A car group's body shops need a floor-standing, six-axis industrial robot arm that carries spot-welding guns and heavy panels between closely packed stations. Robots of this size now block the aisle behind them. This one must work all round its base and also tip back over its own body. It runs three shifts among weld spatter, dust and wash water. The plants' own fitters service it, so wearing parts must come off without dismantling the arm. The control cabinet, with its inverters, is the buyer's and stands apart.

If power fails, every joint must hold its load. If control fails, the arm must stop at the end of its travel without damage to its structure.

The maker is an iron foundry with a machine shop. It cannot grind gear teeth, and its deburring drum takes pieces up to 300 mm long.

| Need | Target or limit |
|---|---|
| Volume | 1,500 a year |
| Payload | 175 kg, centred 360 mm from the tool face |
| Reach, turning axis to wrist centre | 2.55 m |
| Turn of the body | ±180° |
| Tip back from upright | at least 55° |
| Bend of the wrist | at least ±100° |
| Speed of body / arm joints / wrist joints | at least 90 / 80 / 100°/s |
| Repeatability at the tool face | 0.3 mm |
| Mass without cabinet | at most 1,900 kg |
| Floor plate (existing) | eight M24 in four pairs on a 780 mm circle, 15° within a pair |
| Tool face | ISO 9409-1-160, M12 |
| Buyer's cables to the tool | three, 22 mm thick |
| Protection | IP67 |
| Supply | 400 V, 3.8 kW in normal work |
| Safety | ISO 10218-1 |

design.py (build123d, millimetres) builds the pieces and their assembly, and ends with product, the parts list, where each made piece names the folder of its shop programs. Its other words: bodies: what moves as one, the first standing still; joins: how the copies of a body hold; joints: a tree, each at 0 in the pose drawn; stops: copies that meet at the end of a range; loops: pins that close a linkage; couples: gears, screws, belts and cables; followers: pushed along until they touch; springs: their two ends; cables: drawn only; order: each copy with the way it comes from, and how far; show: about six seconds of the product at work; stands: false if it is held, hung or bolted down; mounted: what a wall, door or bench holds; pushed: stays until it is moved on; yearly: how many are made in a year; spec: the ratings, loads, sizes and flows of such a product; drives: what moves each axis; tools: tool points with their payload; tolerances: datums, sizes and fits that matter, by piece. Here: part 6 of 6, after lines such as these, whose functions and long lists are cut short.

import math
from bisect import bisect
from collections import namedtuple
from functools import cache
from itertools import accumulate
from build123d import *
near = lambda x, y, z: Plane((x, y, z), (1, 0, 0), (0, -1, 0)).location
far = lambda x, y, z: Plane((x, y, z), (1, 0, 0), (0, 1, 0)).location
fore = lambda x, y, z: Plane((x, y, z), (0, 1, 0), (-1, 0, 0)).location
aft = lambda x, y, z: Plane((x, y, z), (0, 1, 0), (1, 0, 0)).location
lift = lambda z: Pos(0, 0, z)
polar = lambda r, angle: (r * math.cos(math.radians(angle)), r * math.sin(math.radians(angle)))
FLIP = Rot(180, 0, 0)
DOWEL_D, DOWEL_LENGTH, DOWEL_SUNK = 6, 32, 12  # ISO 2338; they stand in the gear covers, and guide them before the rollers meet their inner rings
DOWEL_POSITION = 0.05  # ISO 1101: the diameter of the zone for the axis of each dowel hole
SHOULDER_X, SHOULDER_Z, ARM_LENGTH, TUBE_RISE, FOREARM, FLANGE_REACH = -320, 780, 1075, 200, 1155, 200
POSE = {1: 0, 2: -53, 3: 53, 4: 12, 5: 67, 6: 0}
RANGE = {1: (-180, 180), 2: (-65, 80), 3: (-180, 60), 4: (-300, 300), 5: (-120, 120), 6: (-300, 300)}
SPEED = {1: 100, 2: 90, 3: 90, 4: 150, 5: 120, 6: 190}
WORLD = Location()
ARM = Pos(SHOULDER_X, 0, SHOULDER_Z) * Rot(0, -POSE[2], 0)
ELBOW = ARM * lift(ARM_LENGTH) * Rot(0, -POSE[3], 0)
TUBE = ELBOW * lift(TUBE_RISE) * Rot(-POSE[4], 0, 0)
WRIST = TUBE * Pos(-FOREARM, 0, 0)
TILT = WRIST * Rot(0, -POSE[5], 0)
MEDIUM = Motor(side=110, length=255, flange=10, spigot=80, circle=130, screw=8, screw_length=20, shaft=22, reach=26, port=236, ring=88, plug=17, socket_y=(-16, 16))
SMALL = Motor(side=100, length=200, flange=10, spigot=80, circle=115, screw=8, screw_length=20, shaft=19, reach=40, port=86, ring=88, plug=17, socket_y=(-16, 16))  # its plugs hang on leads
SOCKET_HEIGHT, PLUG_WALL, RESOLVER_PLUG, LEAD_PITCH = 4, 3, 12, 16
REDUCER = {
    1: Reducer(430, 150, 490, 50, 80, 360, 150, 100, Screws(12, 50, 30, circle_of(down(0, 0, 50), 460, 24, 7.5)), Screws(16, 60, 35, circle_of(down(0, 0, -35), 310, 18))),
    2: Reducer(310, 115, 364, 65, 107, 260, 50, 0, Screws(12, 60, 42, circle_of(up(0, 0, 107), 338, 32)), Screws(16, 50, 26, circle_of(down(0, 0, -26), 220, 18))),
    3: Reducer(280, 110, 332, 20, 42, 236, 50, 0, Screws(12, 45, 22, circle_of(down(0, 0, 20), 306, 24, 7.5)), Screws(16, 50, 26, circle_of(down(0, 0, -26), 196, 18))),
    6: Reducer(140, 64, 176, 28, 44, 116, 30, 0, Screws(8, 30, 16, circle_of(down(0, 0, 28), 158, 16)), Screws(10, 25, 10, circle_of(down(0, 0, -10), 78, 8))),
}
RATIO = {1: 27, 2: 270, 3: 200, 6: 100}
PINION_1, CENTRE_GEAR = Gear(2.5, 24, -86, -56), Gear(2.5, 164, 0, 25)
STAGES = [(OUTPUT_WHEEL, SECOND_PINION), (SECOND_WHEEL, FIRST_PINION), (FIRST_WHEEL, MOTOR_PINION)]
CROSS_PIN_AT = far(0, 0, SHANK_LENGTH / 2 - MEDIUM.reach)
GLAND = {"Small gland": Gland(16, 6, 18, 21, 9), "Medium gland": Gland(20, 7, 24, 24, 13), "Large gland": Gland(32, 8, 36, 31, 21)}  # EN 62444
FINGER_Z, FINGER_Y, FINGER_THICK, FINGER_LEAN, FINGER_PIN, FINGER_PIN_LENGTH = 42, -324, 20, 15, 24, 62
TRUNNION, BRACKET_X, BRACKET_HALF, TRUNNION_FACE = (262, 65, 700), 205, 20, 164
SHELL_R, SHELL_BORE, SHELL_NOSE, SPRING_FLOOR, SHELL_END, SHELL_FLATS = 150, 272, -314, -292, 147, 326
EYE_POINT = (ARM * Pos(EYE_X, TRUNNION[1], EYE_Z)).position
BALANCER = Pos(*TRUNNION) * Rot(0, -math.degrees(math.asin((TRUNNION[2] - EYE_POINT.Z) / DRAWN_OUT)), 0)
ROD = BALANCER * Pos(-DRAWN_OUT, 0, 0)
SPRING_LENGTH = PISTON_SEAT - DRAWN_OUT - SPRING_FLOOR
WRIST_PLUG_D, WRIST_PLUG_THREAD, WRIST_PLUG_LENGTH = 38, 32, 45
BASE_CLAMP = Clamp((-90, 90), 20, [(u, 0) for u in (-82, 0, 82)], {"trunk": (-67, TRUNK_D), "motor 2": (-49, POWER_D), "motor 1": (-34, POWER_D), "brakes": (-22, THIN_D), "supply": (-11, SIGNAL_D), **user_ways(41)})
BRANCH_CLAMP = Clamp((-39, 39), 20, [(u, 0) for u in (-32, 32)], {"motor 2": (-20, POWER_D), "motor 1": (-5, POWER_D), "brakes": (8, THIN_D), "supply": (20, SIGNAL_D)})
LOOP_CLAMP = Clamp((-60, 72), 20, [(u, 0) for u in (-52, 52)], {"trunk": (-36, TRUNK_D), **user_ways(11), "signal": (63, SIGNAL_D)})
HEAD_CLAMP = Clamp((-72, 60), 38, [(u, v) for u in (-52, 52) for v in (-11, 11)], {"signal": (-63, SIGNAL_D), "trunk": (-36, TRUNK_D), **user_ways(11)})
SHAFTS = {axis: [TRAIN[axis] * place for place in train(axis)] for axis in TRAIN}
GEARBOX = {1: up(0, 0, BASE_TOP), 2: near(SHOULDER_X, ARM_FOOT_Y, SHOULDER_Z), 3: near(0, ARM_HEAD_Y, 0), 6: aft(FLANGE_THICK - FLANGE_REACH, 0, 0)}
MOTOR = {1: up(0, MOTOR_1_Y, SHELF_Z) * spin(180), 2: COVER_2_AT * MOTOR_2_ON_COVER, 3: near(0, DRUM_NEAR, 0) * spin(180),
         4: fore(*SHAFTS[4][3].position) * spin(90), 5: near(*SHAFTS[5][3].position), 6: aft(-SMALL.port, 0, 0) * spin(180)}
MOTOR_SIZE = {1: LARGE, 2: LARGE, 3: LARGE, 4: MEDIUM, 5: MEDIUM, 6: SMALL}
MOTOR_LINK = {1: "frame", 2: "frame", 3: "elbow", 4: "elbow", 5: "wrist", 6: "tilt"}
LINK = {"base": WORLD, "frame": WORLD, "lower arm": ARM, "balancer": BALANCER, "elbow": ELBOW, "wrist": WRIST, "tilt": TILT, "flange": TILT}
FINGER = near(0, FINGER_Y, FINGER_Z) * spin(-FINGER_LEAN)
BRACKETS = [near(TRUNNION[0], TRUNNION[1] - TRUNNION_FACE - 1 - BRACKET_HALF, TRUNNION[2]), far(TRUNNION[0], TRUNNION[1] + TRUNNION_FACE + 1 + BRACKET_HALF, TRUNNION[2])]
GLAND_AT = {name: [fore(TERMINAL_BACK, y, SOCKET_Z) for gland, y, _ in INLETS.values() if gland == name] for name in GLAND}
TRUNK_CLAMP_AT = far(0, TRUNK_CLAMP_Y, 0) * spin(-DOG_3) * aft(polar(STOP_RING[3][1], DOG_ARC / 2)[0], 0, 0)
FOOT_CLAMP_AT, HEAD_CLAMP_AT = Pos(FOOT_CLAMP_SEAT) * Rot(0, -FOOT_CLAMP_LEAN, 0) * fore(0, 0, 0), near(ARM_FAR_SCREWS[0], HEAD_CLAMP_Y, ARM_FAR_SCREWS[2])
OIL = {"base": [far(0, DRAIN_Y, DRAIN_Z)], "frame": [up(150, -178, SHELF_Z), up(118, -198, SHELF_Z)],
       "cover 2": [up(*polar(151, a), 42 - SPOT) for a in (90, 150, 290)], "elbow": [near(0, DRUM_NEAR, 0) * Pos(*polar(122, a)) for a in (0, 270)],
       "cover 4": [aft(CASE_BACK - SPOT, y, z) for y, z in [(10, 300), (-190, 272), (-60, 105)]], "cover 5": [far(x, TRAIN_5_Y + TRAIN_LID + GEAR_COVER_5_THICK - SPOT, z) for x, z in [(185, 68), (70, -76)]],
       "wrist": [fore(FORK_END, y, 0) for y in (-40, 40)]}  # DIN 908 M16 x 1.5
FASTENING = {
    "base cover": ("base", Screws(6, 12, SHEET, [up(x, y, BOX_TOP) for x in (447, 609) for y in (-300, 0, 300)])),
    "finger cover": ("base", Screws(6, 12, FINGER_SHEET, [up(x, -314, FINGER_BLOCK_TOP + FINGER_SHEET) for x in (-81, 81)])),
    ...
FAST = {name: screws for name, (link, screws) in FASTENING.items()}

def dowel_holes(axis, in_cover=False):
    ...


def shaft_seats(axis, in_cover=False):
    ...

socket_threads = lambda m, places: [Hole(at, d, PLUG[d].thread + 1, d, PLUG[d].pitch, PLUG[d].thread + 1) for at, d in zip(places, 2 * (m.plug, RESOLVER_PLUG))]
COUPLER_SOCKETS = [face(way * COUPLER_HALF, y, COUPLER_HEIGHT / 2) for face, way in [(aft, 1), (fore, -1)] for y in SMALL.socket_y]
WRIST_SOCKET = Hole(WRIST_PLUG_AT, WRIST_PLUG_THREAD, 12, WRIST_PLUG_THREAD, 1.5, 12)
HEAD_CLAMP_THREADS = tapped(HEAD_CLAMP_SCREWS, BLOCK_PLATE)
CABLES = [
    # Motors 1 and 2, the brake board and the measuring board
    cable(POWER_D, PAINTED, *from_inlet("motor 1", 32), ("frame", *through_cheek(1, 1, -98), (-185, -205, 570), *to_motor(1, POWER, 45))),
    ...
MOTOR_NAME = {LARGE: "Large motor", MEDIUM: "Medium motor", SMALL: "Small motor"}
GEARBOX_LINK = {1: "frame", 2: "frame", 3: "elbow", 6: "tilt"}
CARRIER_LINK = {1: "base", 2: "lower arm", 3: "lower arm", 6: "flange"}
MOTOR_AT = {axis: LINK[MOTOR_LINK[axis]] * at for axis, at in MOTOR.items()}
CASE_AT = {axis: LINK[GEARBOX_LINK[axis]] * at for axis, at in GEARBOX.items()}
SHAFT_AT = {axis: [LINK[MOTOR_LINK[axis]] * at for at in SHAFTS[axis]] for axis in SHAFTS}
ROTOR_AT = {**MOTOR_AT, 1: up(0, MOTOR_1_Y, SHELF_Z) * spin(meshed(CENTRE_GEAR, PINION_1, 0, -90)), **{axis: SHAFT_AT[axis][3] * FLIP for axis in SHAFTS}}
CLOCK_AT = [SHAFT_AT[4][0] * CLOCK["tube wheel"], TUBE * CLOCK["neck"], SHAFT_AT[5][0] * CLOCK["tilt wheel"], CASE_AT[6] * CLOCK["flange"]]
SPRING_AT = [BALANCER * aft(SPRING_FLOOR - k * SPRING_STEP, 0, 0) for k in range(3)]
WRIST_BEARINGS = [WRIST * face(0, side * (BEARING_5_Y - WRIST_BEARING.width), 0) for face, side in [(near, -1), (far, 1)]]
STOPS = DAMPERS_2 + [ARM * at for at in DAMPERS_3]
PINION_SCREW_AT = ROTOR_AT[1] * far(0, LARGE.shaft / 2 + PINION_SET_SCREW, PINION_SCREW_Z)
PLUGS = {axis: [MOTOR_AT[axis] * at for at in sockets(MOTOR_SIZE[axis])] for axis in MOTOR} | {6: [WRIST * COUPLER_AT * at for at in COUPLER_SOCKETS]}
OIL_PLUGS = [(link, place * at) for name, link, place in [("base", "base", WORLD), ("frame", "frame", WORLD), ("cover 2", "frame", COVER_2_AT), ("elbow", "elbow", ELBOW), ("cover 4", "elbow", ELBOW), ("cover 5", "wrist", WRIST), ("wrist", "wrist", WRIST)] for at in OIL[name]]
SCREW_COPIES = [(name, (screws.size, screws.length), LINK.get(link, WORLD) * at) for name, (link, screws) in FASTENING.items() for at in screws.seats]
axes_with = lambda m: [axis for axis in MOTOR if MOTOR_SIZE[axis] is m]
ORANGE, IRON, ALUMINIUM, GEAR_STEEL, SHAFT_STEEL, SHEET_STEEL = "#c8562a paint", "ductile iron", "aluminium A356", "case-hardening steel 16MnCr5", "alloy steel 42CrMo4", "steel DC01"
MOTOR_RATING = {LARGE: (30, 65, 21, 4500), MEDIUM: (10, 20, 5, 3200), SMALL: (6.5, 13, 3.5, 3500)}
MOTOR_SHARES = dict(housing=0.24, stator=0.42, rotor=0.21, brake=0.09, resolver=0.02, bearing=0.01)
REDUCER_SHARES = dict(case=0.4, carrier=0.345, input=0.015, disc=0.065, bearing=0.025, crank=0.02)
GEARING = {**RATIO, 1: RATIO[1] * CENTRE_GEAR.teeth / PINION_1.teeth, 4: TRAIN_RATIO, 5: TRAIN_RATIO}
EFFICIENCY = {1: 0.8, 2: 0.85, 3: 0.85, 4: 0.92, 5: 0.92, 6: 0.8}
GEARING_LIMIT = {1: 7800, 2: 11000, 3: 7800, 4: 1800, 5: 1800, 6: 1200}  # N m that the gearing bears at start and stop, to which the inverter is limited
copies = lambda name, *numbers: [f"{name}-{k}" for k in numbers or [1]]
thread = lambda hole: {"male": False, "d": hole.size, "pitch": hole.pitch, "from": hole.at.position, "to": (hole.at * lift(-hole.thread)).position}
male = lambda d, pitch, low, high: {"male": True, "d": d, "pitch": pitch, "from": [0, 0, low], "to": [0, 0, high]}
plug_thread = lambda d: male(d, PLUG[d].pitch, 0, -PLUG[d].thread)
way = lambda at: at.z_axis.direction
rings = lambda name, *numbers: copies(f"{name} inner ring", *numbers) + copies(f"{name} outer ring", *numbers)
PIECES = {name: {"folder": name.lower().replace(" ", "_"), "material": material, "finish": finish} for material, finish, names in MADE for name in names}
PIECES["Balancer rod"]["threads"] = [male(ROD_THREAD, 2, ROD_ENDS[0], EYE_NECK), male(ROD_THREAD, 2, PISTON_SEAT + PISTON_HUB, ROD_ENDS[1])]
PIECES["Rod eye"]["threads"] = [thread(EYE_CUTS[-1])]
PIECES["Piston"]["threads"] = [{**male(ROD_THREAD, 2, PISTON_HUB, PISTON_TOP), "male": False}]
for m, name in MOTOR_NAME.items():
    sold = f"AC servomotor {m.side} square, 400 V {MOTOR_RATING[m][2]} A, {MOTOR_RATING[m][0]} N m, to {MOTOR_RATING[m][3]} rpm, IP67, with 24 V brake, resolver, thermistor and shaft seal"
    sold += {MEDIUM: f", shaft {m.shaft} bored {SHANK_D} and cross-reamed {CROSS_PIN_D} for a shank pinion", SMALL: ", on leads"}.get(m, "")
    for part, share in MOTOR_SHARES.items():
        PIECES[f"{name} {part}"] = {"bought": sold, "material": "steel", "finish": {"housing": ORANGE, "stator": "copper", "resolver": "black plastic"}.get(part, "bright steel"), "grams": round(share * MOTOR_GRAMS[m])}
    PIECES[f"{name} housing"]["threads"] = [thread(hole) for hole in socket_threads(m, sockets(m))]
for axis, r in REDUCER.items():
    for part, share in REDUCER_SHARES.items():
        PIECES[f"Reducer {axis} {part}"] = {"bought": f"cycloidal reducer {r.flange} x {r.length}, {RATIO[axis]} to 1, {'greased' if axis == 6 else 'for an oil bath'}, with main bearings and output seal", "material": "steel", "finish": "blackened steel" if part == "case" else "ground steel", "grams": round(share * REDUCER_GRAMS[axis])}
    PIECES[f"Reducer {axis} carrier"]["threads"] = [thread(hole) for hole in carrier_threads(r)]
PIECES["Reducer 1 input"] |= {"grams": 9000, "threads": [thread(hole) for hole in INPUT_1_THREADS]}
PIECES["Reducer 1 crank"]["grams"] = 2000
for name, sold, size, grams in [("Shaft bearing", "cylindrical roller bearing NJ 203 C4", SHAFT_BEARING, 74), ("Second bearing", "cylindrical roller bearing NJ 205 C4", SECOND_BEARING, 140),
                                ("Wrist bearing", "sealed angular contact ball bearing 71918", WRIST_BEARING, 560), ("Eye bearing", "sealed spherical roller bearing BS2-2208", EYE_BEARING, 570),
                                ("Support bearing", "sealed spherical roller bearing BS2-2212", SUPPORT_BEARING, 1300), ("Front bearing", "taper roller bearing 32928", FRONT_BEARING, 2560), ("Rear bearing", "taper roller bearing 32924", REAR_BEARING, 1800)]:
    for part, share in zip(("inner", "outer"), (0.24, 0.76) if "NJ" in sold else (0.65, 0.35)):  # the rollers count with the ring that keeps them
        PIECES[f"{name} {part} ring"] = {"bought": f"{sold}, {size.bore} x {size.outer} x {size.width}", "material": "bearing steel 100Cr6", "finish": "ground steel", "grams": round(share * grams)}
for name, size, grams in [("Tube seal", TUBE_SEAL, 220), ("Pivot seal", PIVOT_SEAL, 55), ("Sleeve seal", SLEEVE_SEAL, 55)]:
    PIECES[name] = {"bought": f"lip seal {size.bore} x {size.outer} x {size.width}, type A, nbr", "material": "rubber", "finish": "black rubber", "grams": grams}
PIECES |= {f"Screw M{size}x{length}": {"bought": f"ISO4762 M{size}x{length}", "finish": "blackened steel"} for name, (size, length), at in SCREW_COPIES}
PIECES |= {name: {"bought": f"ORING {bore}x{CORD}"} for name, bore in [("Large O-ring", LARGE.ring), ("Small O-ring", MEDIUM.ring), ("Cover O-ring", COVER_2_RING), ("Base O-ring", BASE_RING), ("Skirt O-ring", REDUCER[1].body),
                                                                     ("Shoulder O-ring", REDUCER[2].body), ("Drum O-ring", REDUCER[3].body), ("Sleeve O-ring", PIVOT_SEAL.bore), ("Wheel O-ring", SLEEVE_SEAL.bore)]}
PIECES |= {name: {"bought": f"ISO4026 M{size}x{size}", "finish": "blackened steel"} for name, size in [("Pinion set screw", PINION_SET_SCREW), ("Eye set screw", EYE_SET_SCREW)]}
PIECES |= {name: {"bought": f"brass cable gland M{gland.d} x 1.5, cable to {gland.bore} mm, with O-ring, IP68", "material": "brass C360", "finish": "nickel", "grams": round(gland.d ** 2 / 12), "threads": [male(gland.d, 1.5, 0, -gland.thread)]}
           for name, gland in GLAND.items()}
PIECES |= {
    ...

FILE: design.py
    "Angled plug": {"bought": "circular power plug M17, right-angled, keyed, 7 poles, 630 V 14 A, IP67", "material": "zinc", "finish": ORANGE, "grams": 70, "threads": [plug_thread(MEDIUM.plug)]},
    "Resolver plug": {"bought": "circular signal plug M12, A-coded, 8 poles, 30 V 2 A, IP67", "material": "zinc", "finish": "black plastic", "grams": 25, "threads": [plug_thread(RESOLVER_PLUG)]},
    "Angled resolver plug": {"bought": "circular signal plug M12, right-angled, A-coded, 8 poles, 30 V 2 A, IP67", "material": "zinc", "finish": ORANGE, "grams": 40, "threads": [plug_thread(RESOLVER_PLUG)]},
    "Wrist plug": {"bought": "circular plug, shell size 20, keyed, 28 poles, 500 V 13 A, IP67", "material": "zinc", "finish": ORANGE, "grams": 130, "threads": [male(WRIST_PLUG_THREAD, 1.5, 0, -10)]},
    "Lead coupler": {"bought": "feed-through connector block, M17 7 poles 630 V 14 A and M12 8 poles 30 V 2 A, IP67", "material": "PA6", "finish": "black plastic", "grams": 80, "threads": [thread(hole) for hole in socket_threads(SMALL, COUPLER_SOCKETS)]},
    "Splice box": {"bought": "potted harness junction block, 500 V 40 A, with a 28-pole socket", "material": "PA6", "finish": ORANGE, "grams": 350, "threads": [thread(WRIST_SOCKET)]},
    "Trunk clamp": {"bought": "two-way cable clamp block for 18 and 10 mm", "material": "PP", "finish": "black plastic", "grams": 40},
    "Cable clamp": {"bought": "three-way hose clamp block for 22 mm", "material": "PP", "finish": "black plastic", "grams": 110},
}
for name, clamp, grams in [("Base clamp", BASE_CLAMP, 240), ("Branch clamp", BRANCH_CLAMP, 110), ("Loop clamp", LOOP_CLAMP, 170), ("Head clamp", HEAD_CLAMP, 430)]:
    PIECES[name] = {"bought": f"split multi-line cable clamp with steel plates, inserts for {', '.join(str(d) for u, d in clamp.ways.values())} mm", "material": "PP", "finish": "black plastic", "grams": grams}
PIECES["Head clamp"]["threads"] = [thread(hole) for hole in HEAD_CLAMP_THREADS]


def screw_names(*sets):
    kinds = [kind for name, kind, at in SCREW_COPIES]
    return [f"Screw M{kind[0]}x{kind[1]}-{kinds[:k + 1].count(kind)}" for k, (name, kind, at) in enumerate(SCREW_COPIES) if name in sets]


def motor_names(axis, *parts):
    m = MOTOR_SIZE[axis]
    k = axes_with(m).index(axis) + 1
    return [name for part in parts or MOTOR_SHARES for name in copies(f"{MOTOR_NAME[m]} {part}", *((2 * k - 1, 2 * k) if part == "bearing" else (k,)))]


def reducer_names(axis, *parts):
    return [name for part in parts or REDUCER_SHARES for name in copies(f"Reducer {axis} {part}", *{"bearing": (1, 2), "disc": (1, 2), "crank": (1, 2, 3)}.get(part, ()))]


PLUG_NAMES = {**{axis: copies("Large plug", axis) + copies("Resolver plug", axis) for axis in (1, 2, 3)}, 4: ["Angled plug-1", "Angled resolver plug-1"], 5: ["Small plug-1", "Resolver plug-4"], 6: []}
COUPLER_PLUGS = [["Small plug-2", "Resolver plug-5"], ["Small plug-3", "Resolver plug-6"]]
# Each countershaft: its axis, its stage, the number of its shaft and wheel, and the number of its key
COUNTERSHAFTS = [(4, "First", 1, 1), (4, "Second", 1, 2), (5, "First", 2, 3), (5, "Second", 2, 4)]
STAGE_BEARING = {"First": "Shaft bearing", "Second": "Second bearing"}
GLANDS = [f"{name}-{k + 1}" for name in GLAND for k in range(len(GLAND_AT[name]))]
SPRINGS = ["Outer spring-1", "Middle spring-1", "Inner spring-1"]
BODIES = {
    "base": ["Base-1", "Base cover-1", "Socket plate-1", "Power socket-1", "Signal socket-1", "Finger pin-1", "Base sleeve-1", "Earth lug-1", "Earth lock washer-1", "Sleeve O-ring-1", "Base O-ring-1", "Finger cover-1",
             "Socket gasket-1", "Terminal box-1", "Terminal gasket-1", *GLANDS, "Neck guard-1", "Base clamp-1"],
    "finger": ["Stop finger-1"],
    "frame": ["Frame-1", "Shoulder cover-1", "Board cover-1", "Board grommet-1", "Keypad-1", "Brake board-1", "Measuring board-1", "Battery-1", "Support shaft-1", "Support bearing inner ring-1", "Pivot seal-1", "Cover O-ring-1",
              *copies("Standoff", 1, 2, 3, 4), *copies("Shoulder damper", 1, 2), *copies("Stop pin", 1, 2), *copies("Trunnion bracket", 1, 2), *copies("Trunnion bush", 1, 2), *copies("Large O-ring", 1, 2),
              "Board gasket-1", "Cheek grommet-1", "Skirt O-ring-1", "Shoulder O-ring-1", "Harness bracket-1", "Branch clamp-1", "Loop clamp-1"],
    "centre gear": ["Centre gear-1", "Reducer 1 input-1"],
    "lower arm": ["Lower arm-1", "Eye pin-1", "Eye spacer-1", "Eye bearing inner ring-1", "Support bearing outer ring-1", "Support circlip-1", "Keeper washer-1", *copies("Damper", 1, 2), *copies("Stop pin", 3, 4), *copies("Large O-ring", 4, 5),
                  "Loop clamp-2", "Head clamp-1"],
    "balancer": ["Balancer housing-1", "End plate-1", "Rod guide-1", "Rod seal-1", *copies("Rod bush", 1, 2), *SPRINGS],
    "rod": ["Balancer rod-1", "Piston-1", "Lock nut-1", "Rod eye-1", "Eye set screw-1", "Eye bearing outer ring-1", "Eye circlip-1"],
    "elbow": ["Elbow housing-1", "Elbow cover-1", "Cable saddle-1", "Cable clamp-1", "Outlet bracket-1", "Splice box-1", "Front bearing outer ring-1", "Rear bearing outer ring-1", "Tube seal-1", "Sleeve seal-1", "Large O-ring-3", "Small O-ring-1",
              "Elbow gasket-1", "Tab grommet-1", "Drum O-ring-1", "Wrist plug-1", "Trunk clamp-1", *copies("Dowel", 1, 2), *copies("Outlet grommet", 1, 2, 3)],
    "wrist": ["Arm tube-1", "Cable guard-1", "Tube sleeve-1", "Tube wheel-1", "Front bearing inner ring-1", "Rear bearing inner ring-1", "Wrist housing-1", "Long cover-1", "Wrist gear cover-1", "Small O-ring-2",
              *copies("Wrist bearing outer ring", 1, 2), *copies("Pivot seal", 2, 3), "Wrist gasket-1", "Cable grip-1", "Tube shim-1", "Wheel O-ring-1", *copies("Dowel", 3, 4),
              *copies("Clocking pin", 1, 2), "Lead coupler-1", *COUPLER_PLUGS[0], *COUPLER_PLUGS[1], "Lead tray-1", "Tray lid-1"],
    "tilt": ["Tilt housing-1", "Motor cap-1", "Cable pivot-1", "Pivot grommet-1", "Lead drum-1", "Clocking pin-3", "Tilt wheel-1", "End cap-1", "Wrist shim-1", "Small O-ring-3", "Large O-ring-6", *copies("Wrist bearing inner ring", 1, 2)],
    "flange": ["Tool flange-1", "Clocking pin-4"],
}
for axis in MOTOR:
    BODIES[MOTOR_LINK[axis]] += motor_names(axis, "housing", "stator", "brake", "resolver", "bearing") + PLUG_NAMES[axis]
    BODIES[f"rotor {axis}"] = motor_names(axis, "rotor") + {1: ["Motor pinion-1", "Pinion set screw-1"], 4: ["Shank pinion-1", "Cross pin-1"], 5: ["Shank pinion-2", "Cross pin-2"]}.get(axis, reducer_names(axis, "input"))
for axis in REDUCER:
    BODIES[GEARBOX_LINK[axis]] += reducer_names(axis, "case")
    BODIES[CARRIER_LINK[axis]] += reducer_names(axis, "carrier", "bearing", "disc", "crank")  # discs and cranks also orbit in the carrier
for axis, stage, n, k in COUNTERSHAFTS:
    BODIES[f"{stage.lower()} shaft {axis}"] = [f"{stage} shaft-{n}", f"{stage} wheel-{n}", f"Key-{k}", *copies(f"{STAGE_BEARING[stage]} inner ring", 2 * n - 1, 2 * n)]
    BODIES[MOTOR_LINK[axis]] += copies(f"{STAGE_BEARING[stage]} outer ring", 2 * n - 1, 2 * n) + copies(f"{stage} eccentric", 2 * n - 1, 2 * n)
for name, (link, _) in FASTENING.items():
    BODIES[link] += screw_names(name)
for k, (link, at) in enumerate(OIL_PLUGS, 1):
    BODIES[link].append(f"Oil plug-{k}")

# Lip seals and dowels are oversize as sold, but drawn to their nominal size
PRESSED = [
    ("Finger pin-1", "Base-1"), ("Board grommet-1", "Frame-1"), ("Rod seal-1", "Rod guide-1"), ("Pivot seal-1", "Frame-1"),
    ("Support bearing outer ring-1", "Lower arm-1"), ("Eye pin-1", "Lower arm-1"), ("Eye bearing inner ring-1", "Eye pin-1"), ("Eye bearing outer ring-1", "Rod eye-1"),
    ("Trunnion bush-1", "Trunnion bracket-1"), ("Trunnion bush-2", "Trunnion bracket-2"), ("Tube seal-1", "Elbow housing-1"), ("Sleeve seal-1", "Elbow cover-1"), ("Tube sleeve-1", "Tube wheel-1"),
    *[(f"{name} bearing {ring} ring-1", piece) for name in ("Front", "Rear") for ring, piece in [("outer", "Elbow housing-1"), ("inner", "Arm tube-1")]],
    *[(name, "Wrist housing-1") for name in copies("Pivot seal", 2, 3)],
    ("Wrist bearing inner ring-1", "Cable pivot-1"), ("Wrist bearing inner ring-2", "Tilt wheel-1"), ("End cap-1", "Tilt wheel-1"), ("Cheek grommet-1", "Frame-1"), ("Tab grommet-1", "Elbow cover-1"),
    *zip(copies("Stop pin", 1, 2, 3, 4), 2 * ["Frame-1"] + 2 * ["Lower arm-1"]), *zip(copies("Dowel", 1, 2, 3, 4), 2 * ["Elbow cover-1"] + 2 * ["Wrist gear cover-1"]),
    *zip(copies("Clocking pin", 1, 2, 3, 4), ["Arm tube-1", "Wrist housing-1", "Tilt housing-1", "Tool flange-1"]), ("Rod bush-1", "Rod guide-1"), ("Rod bush-2", "Rod guide-1"), ("Pivot grommet-1", "Cable pivot-1"),
    *zip(copies("Cross pin", 1, 2), copies("Shank pinion", 1, 2)),
]
GLUED = [("Keypad-1", "Board cover-1"), ("Cable grip-1", "Cable guard-1"), *zip(copies("Shank pinion", 1, 2), copies("Medium motor rotor", 1, 2))]
SNAPPED = [("Eye circlip-1", "Rod eye-1"), ("Support circlip-1", "Lower arm-1"), *[(name, "Outlet bracket-1") for name in copies("Outlet grommet", 1, 2, 3)]]
for axis, stage, n, k in COUNTERSHAFTS:
    PRESSED += [(name, f"{stage} shaft-{n}") for name in [f"{stage} wheel-{n}", *copies(f"{STAGE_BEARING[stage]} inner ring", 2 * n - 1, 2 * n)]]
    eccentrics = copies(f"{stage} eccentric", 2 * n - 1, 2 * n)
    PRESSED += zip(copies(f"{STAGE_BEARING[stage]} outer ring", 2 * n - 1, 2 * n), eccentrics)
    PRESSED += zip(eccentrics, {4: ["Elbow housing-1", "Elbow cover-1"], 5: ["Wrist housing-1", "Wrist gear cover-1"]}[axis])


def dowel_tolerances(axis, in_cover):
    """The dowel holes are reamed in the set-up that bores the countershafts' seats, and are measured from the joint face and these two seats."""
    middle, holes = lambda cut: (cut.at * lift(-cut.depth / 2)).position, dowel_holes(axis, in_cover)
    return {"datums": [(holes[0].at * Pos(*polar(DOWEL_D, 45))).position, *[middle(cut) for cut in shaft_seats(axis, in_cover) if cut.fine]],
            "features": [{"at": middle(hole), "size": "H7", "position": DOWEL_POSITION} for hole in holes]}


GEAR_CASES = {"Elbow housing": (4, False), "Elbow cover": (4, True), "Wrist housing": (5, False), "Wrist gear cover": (5, True)}


def hinge(name, on, moves, at, **more):
    return {"name": name, "type": "hinge", "on": on, "moves": moves, "at": at.position, "axis": way(at), **more}


CHAIN = ["base", "frame", "lower arm", "elbow", "wrist", "tilt", "flange"]
AXIS_AT = {1: GEARBOX[1] * lift(60), 2: GEARBOX[2], 3: CASE_AT[3] * lift(50), 4: TUBE * fore(0, 0, 0), 5: WRIST * near(0, 0, 0), 6: CASE_AT[6] * lift(25) * FLIP}

JOINTS = [
    *[hinge(f"axis {axis}", CHAIN[axis - 1], CHAIN[axis], at, range=[end - POSE[axis] for end in RANGE[axis]]) for axis, at in AXIS_AT.items()],
    hinge("finger", "base", "finger", FINGER * lift(FINGER_THICK / 2), range=[0, 2 * FINGER_LEAN]),
    hinge("balancer", "frame", "balancer", far(*TRUNNION)),
    {**hinge("rod", "balancer", "rod", BALANCER * fore(SPRING_FLOOR, 0, 0)), "type": "slide"},
    hinge("centre gear", "frame", "centre gear", GEARBOX[1] * lift(100)),
    *[hinge(f"rotor {axis}", MOTOR_LINK[axis], f"rotor {axis}", SHAFT_AT[axis][3] if axis in SHAFTS else MOTOR_AT[axis]) for axis in MOTOR],
    *[hinge(f"{stage} shaft {axis}", MOTOR_LINK[axis], f"{stage} shaft {axis}", SHAFT_AT[axis][k] * lift(46)) for axis in SHAFTS for stage, k in [("first", 2), ("second", 1)]],
]
step_up = lambda wheel, pinion: wheel.teeth / pinion.teeth
COUPLES = [
    {"follows": "centre gear", "drive": "axis 1", "ratio": RATIO[1], "between": reducer_names(1, "input", "case"), "unit": True},
    {"follows": "rotor 1", "drive": "centre gear", "ratio": -step_up(CENTRE_GEAR, PINION_1), "between": ["Motor pinion-1", "Centre gear-1"]},
    *[{"follows": f"rotor {axis}", "drive": f"axis {axis}", "ratio": sign * RATIO[axis], "between": reducer_names(axis, "input", part), "unit": True} for axis, sign, part in [(2, 1, "carrier"), (3, -1, "case"), (6, -1, "carrier")]],
]
for axis, n, wheel in [(4, 1, "Tube wheel-1"), (5, 2, "Tilt wheel-1")]:
    COUPLES += [
        {"follows": f"second shaft {axis}", "drive": f"axis {axis}", "ratio": step_up(*STAGES[0]), "between": [f"Second shaft-{n}", wheel]},
        {"follows": f"first shaft {axis}", "drive": f"second shaft {axis}", "ratio": -step_up(*STAGES[1]), "between": [f"First shaft-{n}", f"Second wheel-{n}"]},
        {"follows": f"rotor {axis}", "drive": f"first shaft {axis}", "ratio": -step_up(*STAGES[2]), "between": [f"Shank pinion-{n}", f"First wheel-{n}"]},
    ]


def put(names, at=None, travel=0):
    """A step of the assembly: the copies come in along the place's z."""
    names = [names] if isinstance(names, str) else names
    return {"put": names, "from": way(at), "travel": travel} if travel else {"put": names}


def group(name, steps, at, travel):
    return [{"group": name, "steps": steps}, put(f"@{name}", at, travel)]


def screw_in(*sets):
    return [put(screw_names(name), LINK.get(FASTENING[name][0], WORLD) * FAST[name].seats[0], FAST[name].length + 5) for name in sets]


def fit_motor(axis, ring, travel):
    """Motor 6 goes in behind its leads, which are led out through the pivot's hole; the others go in with their plugs on."""
    motor = [put(motor_names(axis))] + [put(PLUG_NAMES[axis], PLUGS[axis][0], 10)] * (axis != 6) + [put("Motor pinion-1", FLIP, 70), put("Pinion set screw-1", PINION_SCREW_AT, 12)] * (axis == 1)
    if axis in SHAFTS:
        n = axes_with(MEDIUM).index(axis) + 1
        motor += [put(f"Shank pinion-{n}", ROTOR_AT[axis] * FLIP, 25), put(f"Cross pin-{n}", ROTOR_AT[axis] * CROSS_PIN_AT, 25)]
    return [put(ring, MOTOR_AT[axis], 10), *group(f"motor {axis}", motor, MOTOR_AT[axis], travel), *screw_in(f"motor {axis}")]


def fit_outer_rings(k, at):
    return [put(f"{name}-{k}", at, 20) for stage, bearing in STAGE_BEARING.items() for name in (f"{stage} eccentric", f"{bearing} outer ring")]


def fit_floor_bearings(axis):
    return fit_outer_rings({4: 1, 5: 3}[axis], SHAFT_AT[axis][0])


def fit_gear_cover(axis, name, gasket, travel):
    """The outer rings are pressed into the cover on the bench; it then slides on by hand."""
    k, at = {4: 2, 5: 4}[axis], SHAFT_AT[axis][0]
    cover = [put(name), *fit_outer_rings(k, at * FLIP), put(copies("Dowel", k - 1, k), at * FLIP, 15), put(gasket, at * FLIP, 25)]
    return [*group(f"gear cover {axis}", cover, at, travel), *screw_in(f"cover {axis}")]


def fit_pin(k):
    return put(f"Clocking pin-{k}", CLOCK_AT[k - 1], 15)


def fit_countershafts(axis):
    at, steps = SHAFT_AT[axis][0], []
    for _, stage, n, k in (row for row in COUNTERSHAFTS if row[0] == axis):
        key_way = SHAFT_AT[axis][2 if stage == "First" else 1] * aft(0, 0, 0)
        lower, upper = copies(f"{STAGE_BEARING[stage]} inner ring", 2 * n - 1, 2 * n)
        shaft = [put(f"{stage} shaft-{n}"), put(f"Key-{k}", key_way, 10), put(f"{stage} wheel-{n}", at * FLIP if stage == "First" else at, 60), put(lower, at * FLIP, 20), put(upper, at, 20)]
        steps += group(f"{stage.lower()} shaft {axis}", shaft, at, 90)
    return steps


def fit_stops(*numbers):
    dampers = copies("Shoulder damper", 1, 2) + copies("Damper", 1, 2)
    return [step for k in numbers for step in group(f"stop {k}", [put(f"Stop pin-{k}"), put(dampers[k - 1], STOPS[k - 1] * FLIP, 50)], STOPS[k - 1], 45)]


NEAR, FAR, BACK = near(0, 0, 0), far(0, 0, 0), aft(0, 0, 0)
# The bearings of axes 4 and 5 are pressed onto their journals on the bench, so that no press loads their rollers or balls.
# Cables are threaded before the covers close, a crane holds each link until it is bolted, and a jack screw in the end plate holds the springs until the brackets are on.
# The crane swings the lower arm to bring each screw of carrier 2 before the far cheek's hole, or past its edge
ORDER = [
    put("Base-1"), put("Finger cover-1", WORLD, 20), *screw_in("finger cover"), put("Stop finger-1", FINGER * far(0, 0, 0), 150), put("Finger pin-1", NEAR, 70), put("Base O-ring-1", WORLD, 10),
    put("Earth lug-1", WORLD, 40), put("Earth lock washer-1", WORLD, 20), *screw_in("earth"),
    put("Neck guard-1", WORLD, 230), *[put(name, at, 15) for name, at in zip(screw_names("neck guard"), FAST["neck guard"].seats)],
    *group("turntable", [
        put("Frame-1"), put("Pivot seal-1", WORLD, 20), put("Skirt O-ring-1", FLIP, 10), put("Cheek grommet-1", NEAR, 30),
        *group("gearbox 1", [put(reducer_names(1)), put("Centre gear-1", WORLD, 30), *screw_in("centre gear")], FLIP, 130), *screw_in("case 1"),
    ], WORLD, 200),
    *screw_in("carrier 1"), put("Sleeve O-ring-1", FLIP, 170), put("Base sleeve-1", FLIP, 430), *screw_in("sleeve"), *fit_motor(1, "Large O-ring-1", 400),
    put("Base clamp-1", FLIP, 90), put("Harness bracket-1", WORLD, 40), *screw_in("base clamp", "harness bracket"), put("Branch clamp-1", WORLD, 30), put("Loop clamp-1", WORLD, 30), *screw_in("branch clamp", "frame clamp"),
    *fit_stops(1, 2),
    *group("lower arm", [
        put("Lower arm-1"), put(rings("Support bearing"), FAR, 50), put("Support circlip-1", FAR, 15), put(copies("Large O-ring", 4, 5), NEAR, 10), *fit_stops(3, 4), put("Eye spacer-1", FAR, 20),
        {"group": "balancer", "steps": [
            put("Balancer housing-1"), *group("guide", [put("Rod guide-1"), put("Rod bush-1", BALANCER * BACK * FLIP, 55), put("Rod bush-2", BALANCER * BACK, 45)], BALANCER * BACK * FLIP, 180),
            *screw_in("guide"), *[put(name, BALANCER * BACK, 450) for name in SPRINGS],
            *group("rod", [put("Balancer rod-1"), put("Piston-1", ROD * BACK, 65), put("Lock nut-1", ROD * BACK, 25)], ROD * BACK, 620), put("End plate-1", BALANCER * BACK, 30), *screw_in("end plate"),
            put("Rod seal-1", ROD * BACK * FLIP, 140), put("Rod eye-1", ROD * BACK * FLIP, 40), put("Eye set screw-1", FAR, 10), put(rings("Eye bearing"), FAR, 40), put("Eye circlip-1", FAR, 15),
        ]},
        {"put": ["@balancer"], "path": [way(FAR) * 12, way(ROD * BACK) * 200]},  # the eye passes over the spacer, and is set down on it
        put("Eye pin-1", FAR, 240), put("Keeper washer-1", FAR, 15), *screw_in("keeper"),
    ], WORLD, 600),
    put("Support shaft-1", FAR, 90), *screw_in("support"), put("Shoulder O-ring-1", NEAR, 70), put(reducer_names(2), NEAR, 140), *screw_in("case 2", "carrier 2"),
    *[step for k, at in enumerate(BRACKETS, 1) for step in group(f"bracket {k}", [put(f"Trunnion bracket-{k}"), put(f"Trunnion bush-{k}", at * FLIP, 40)], at, 50)], *screw_in("near bracket", "far bracket"),
    *group("shoulder cover", [put("Shoulder cover-1"), put("Cover O-ring-1", FAR, 10)], NEAR, 40), *screw_in("cover 2"), *fit_motor(2, "Large O-ring-2", 120),
    put("Board grommet-1", NEAR, 20), put(copies("Standoff", 1, 2, 3, 4), NEAR, 15), put("Measuring board-1", NEAR, 20), put("Battery-1", NEAR, 30), *screw_in("measuring board", "battery"), put("Board gasket-1", NEAR, 30),
    *group("board cover", [put("Board cover-1"), put("Keypad-1", NEAR, 20), put("Brake board-1", FAR, 50), *screw_in("brake board")], NEAR, 60), *screw_in("board cover"),
    put("Loop clamp-2", ARM * FOOT_CLAMP_AT, 200), {"put": ["Head clamp-1"], "path": [way(ARM * BACK) * 15, way(ARM) * 200, way(FAR) * 80]}, *screw_in("foot clamp", "head clamp"),
    *group("elbow", [
        put("Elbow housing-1"), put("Front bearing outer ring-1", BACK * FLIP, 60), put("Rear bearing outer ring-1", BACK, 100),
        # The tube stands on its flange while each cone is pressed on; a split ring on its shoulder drives the seal into the nose.
        *group("tube", [put("Arm tube-1"), put("Tube seal-1", BACK, 430), put("Front bearing inner ring-1", BACK, 430)], BACK * FLIP, 430), put("Rear bearing inner ring-1", BACK, 100),
        *fit_floor_bearings(4), fit_pin(1), put("Tube shim-1", BACK, 60), put("Wheel O-ring-1", BACK, 60), put("Tube wheel-1", BACK, 60), *screw_in("tube wheel"), put("Tube sleeve-1", BACK, 60),
        put("Drum O-ring-1", FAR, 10), put(reducer_names(3), FAR, 120), *screw_in("case 3"), *fit_motor(3, "Large O-ring-3", 300), *fit_motor(4, "Small O-ring-1", 60), *fit_countershafts(4),
        *fit_gear_cover(4, "Elbow cover-1", "Elbow gasket-1", 90),
        put("Sleeve seal-1", BACK, 30), put("Tab grommet-1", BACK, 30), put("Splice box-1", FAR, 50), *screw_in("splice box"), put("Wrist plug-1", BACK, 15),
        put("Trunk clamp-1", ELBOW * TRUNK_CLAMP_AT, 20), *screw_in("trunk clamp"),
    ], NEAR, 300),
    *screw_in("carrier 3"),
    *group("wrist", [
        put("Wrist housing-1"), *[put(f"Pivot seal-{k}", at, 90) for k, at in enumerate(WRIST_BEARINGS, 2)],
        *group("tilt housing", [
            put("Tilt housing-1"), put("Large O-ring-6", TILT * BACK * FLIP, 10), put(reducer_names(6), TILT * BACK * FLIP, 40), *screw_in("case 6"), *fit_motor(6, "Small O-ring-3", 200), put("Motor cap-1", TILT * BACK, 90), *screw_in("cap"),
        ], TILT * BACK * FLIP, 320),
        *fit_floor_bearings(5), fit_pin(3),
        *group("tilt wheel", [put("Tilt wheel-1"), put(rings("Wrist bearing", 2), WRIST * NEAR, 40)], WRIST * FAR, 100),
        *group("pivot", [put("Cable pivot-1"), put("Wrist shim-1", WRIST * FAR, 40), put(rings("Wrist bearing", 1), WRIST * FAR, 40)], WRIST * NEAR, 50),
        *screw_in("tilt wheel", "pivot"), put("End cap-1", WRIST * FAR, 35),
        *fit_motor(5, "Small O-ring-2", 280), *fit_countershafts(5),
        *fit_gear_cover(5, "Wrist gear cover-1", "Wrist gasket-1", 30),
        *group("flange", [put("Tool flange-1"), put("Clocking pin-4", TILT * BACK, 20)], TILT * BACK * FLIP, 30), *screw_in("carrier 6", "tool"), put("Pivot grommet-1", WRIST * NEAR, 30), fit_pin(2),
        put("Lead tray-1", WRIST * NEAR, 40), put("Lead drum-1", WRIST * NEAR, 30), *screw_in("drum"), put("Tray lid-1", WRIST * NEAR, 30), *screw_in("tray"),
        put("Lead coupler-1", WRIST * NEAR, 50), *screw_in("coupler"), put(COUPLER_PLUGS[0], BACK, 10), put(COUPLER_PLUGS[1], BACK * FLIP, 10),
    ], BACK * FLIP, 40),
    *[put(name, BACK, 50) for name in screw_names("neck")], put("Cable grip-1", WRIST * NEAR, 40), put("Cable guard-1", WRIST * NEAR, 40), put("Long cover-1", WRIST * NEAR, 60), *screw_in("guard", "long cover"),
    put("Cable saddle-1", WORLD, 100), *screw_in("saddle"), put("Cable clamp-1", WORLD, 30), put("Outlet bracket-1", NEAR, 30), *screw_in("clamp", "outlet"), put(copies("Outlet grommet", 1, 2, 3), BACK, 12),
    *group("inlet", [
        put("Terminal box-1"), *[put(name, BACK * FLIP, 12) for name in GLANDS[::-1]], put("Terminal gasket-1", BACK, 10), put("Socket plate-1", BACK, 10), *screw_in("terminal box"),
        put("Socket gasket-1", BACK, 10), put(["Power socket-1", "Signal socket-1"], BACK, 30), *screw_in("power socket", "signal socket"),
    ], BACK, 200),
    put("Base cover-1", WORLD, 30), *screw_in("socket plate", "base cover"),
    *[put(f"Oil plug-{k}", at, 15) for k, (link, at) in enumerate(OIL_PLUGS, 1)],
]

product = {
    "name": "Six-axis industrial robot, 175 kg, 2.55 m",
    "yearly": 1500,
    "pieces": PIECES,
    "bodies": BODIES,
    "joins": [[a, b, "press"] for a, b in PRESSED] + [[a, b, "glue"] for a, b in GLUED] + [[a, b, "snap"] for a, b in SNAPPED],
    "tolerances": {name: dowel_tolerances(*half) for name, half in GEAR_CASES.items()},
    "joints": JOINTS,
    "stops": [{"joint": "finger", "at": end, "between": ["Stop finger-1", "Base-1"]} for end in (0, 2 * FINGER_LEAN)],
    "followers": [{"joint": "finger", "between": ["Stop finger-1", "Frame-1"], "pushed": True}],
    "loops": [{"between": ["rod", "lower arm"], "at": EYE_POINT, "axis": [0, 1, 0]}],
    "couples": COUPLES,
    "springs": [{"copy": name, "from": ["balancer", at.position], "to": ["rod", (at * lift(SPRING_LENGTH)).position]} for name, at in zip(SPRINGS, SPRING_AT)],
    # With 175 kg at 360 from the flange, axis 2 holds 6.4 kN m at most beside its balancer, axis 3 holds 4.3, and axes 4 and 5 hold 0.98.
    "drives": [{"joint": f"axis {axis}", "by": motor_names(axis, "housing", "rotor"), "speed": SPEED[axis], "brake": True,
                **{word: min(round(torque * GEARING[axis] * EFFICIENCY[axis]), GEARING_LIMIT[axis]) for word, torque in zip(("rated", "peak"), MOTOR_RATING[MOTOR_SIZE[axis]])}} for axis in MOTOR],
    "tools": [{"on": "Tool flange-1", "at": (TILT * Pos(-FLANGE_REACH, 0, 0)).position, "payload_kg": 175}],
    # Rails, all from the cabinet, which holds their fuses, the six inverters and the doubled stop circuit that cuts them and drops the brakes:
    #   motor phases, 400 V, 21 A and 37 A for a start (axes 1 to 3), 9 A (4 and 5), 7 A (6): power socket
    #   earth: power socket to the screw in the base, and by a core of each power cable to its motor and the link that carries it
    #   brake release, 24 V 5 A through the stop circuit's two contactors: power socket to the brake board, whose six outputs go back in the same cable to the brake pairs of the power cables
    #   brake buttons, 24 V through a service key switch that works at a stop, and a 1.25 A fuse that bears one large brake at a time: power socket to the brake board
    #   measuring board, 24 V 0.1 A and its serial line: signal socket; without it, 3.6 V from the battery reads the resolvers in pulses and keeps the turn counts
    # Motors and brakes 1 and 2 have a cable each; 3 to 6 share the arm's power trunk to the splice box, and have a cable each from there, 5 and 6 through the wrist plug.
    # Resolvers and thermistors 1 and 2 have a cable each to the measuring board; 3 to 6 share the arm's signal trunk from the splice box.
    # Every cable that crosses an axis, the user's too, is robot cable with a PUR sheath, rated for a twist of 360 degrees a metre each way; those of axis 2 also for bending at 5 diameters.
    "cables": CABLES,
    "order": ORDER,
    "show": [
        {"move": {"axis 1": -50, "axis 2": 85, "axis 3": -45, "axis 4": -12, "axis 5": -17}, "seconds": 1.5},
        {"move": {"axis 2": 45, "axis 3": -70, "axis 5": -40, "axis 6": 90}, "seconds": 1},
        {"move": {"axis 1": 60, "axis 4": 110, "axis 5": -110}, "seconds": 1.4},
        {"move": {"axis 2": 80, "axis 3": -50, "axis 4": -12, "axis 5": -7, "axis 6": -90}, "seconds": 1.2},
        {"move": {f"axis {axis}": 0 for axis in MOTOR}, "seconds": 1.4},
    ],
    "stands": False,
    "mounted": ["Base-1"],
    # IP67 holds for gearboxes, motors, plugs, terminal box and boards; the balancer and the cable ways in base, arm and wrist are vented
    "spec": {"grams": 1700000, "volts": 400, "watts": 3800, "ip": 67, "mates": [["Tool flange-1", "PCD 160"]], "loads": [{"on": "Tool flange-1", "newtons": 1720, "way": [0, 0, -1]}],
             "flows": [{"of": "oil", "bar": 0.2, "in": (OIL["frame"][0] * lift(-20)).position, "out": (OIL["base"][0] * lift(-20)).position, "bore": 8}]},
}
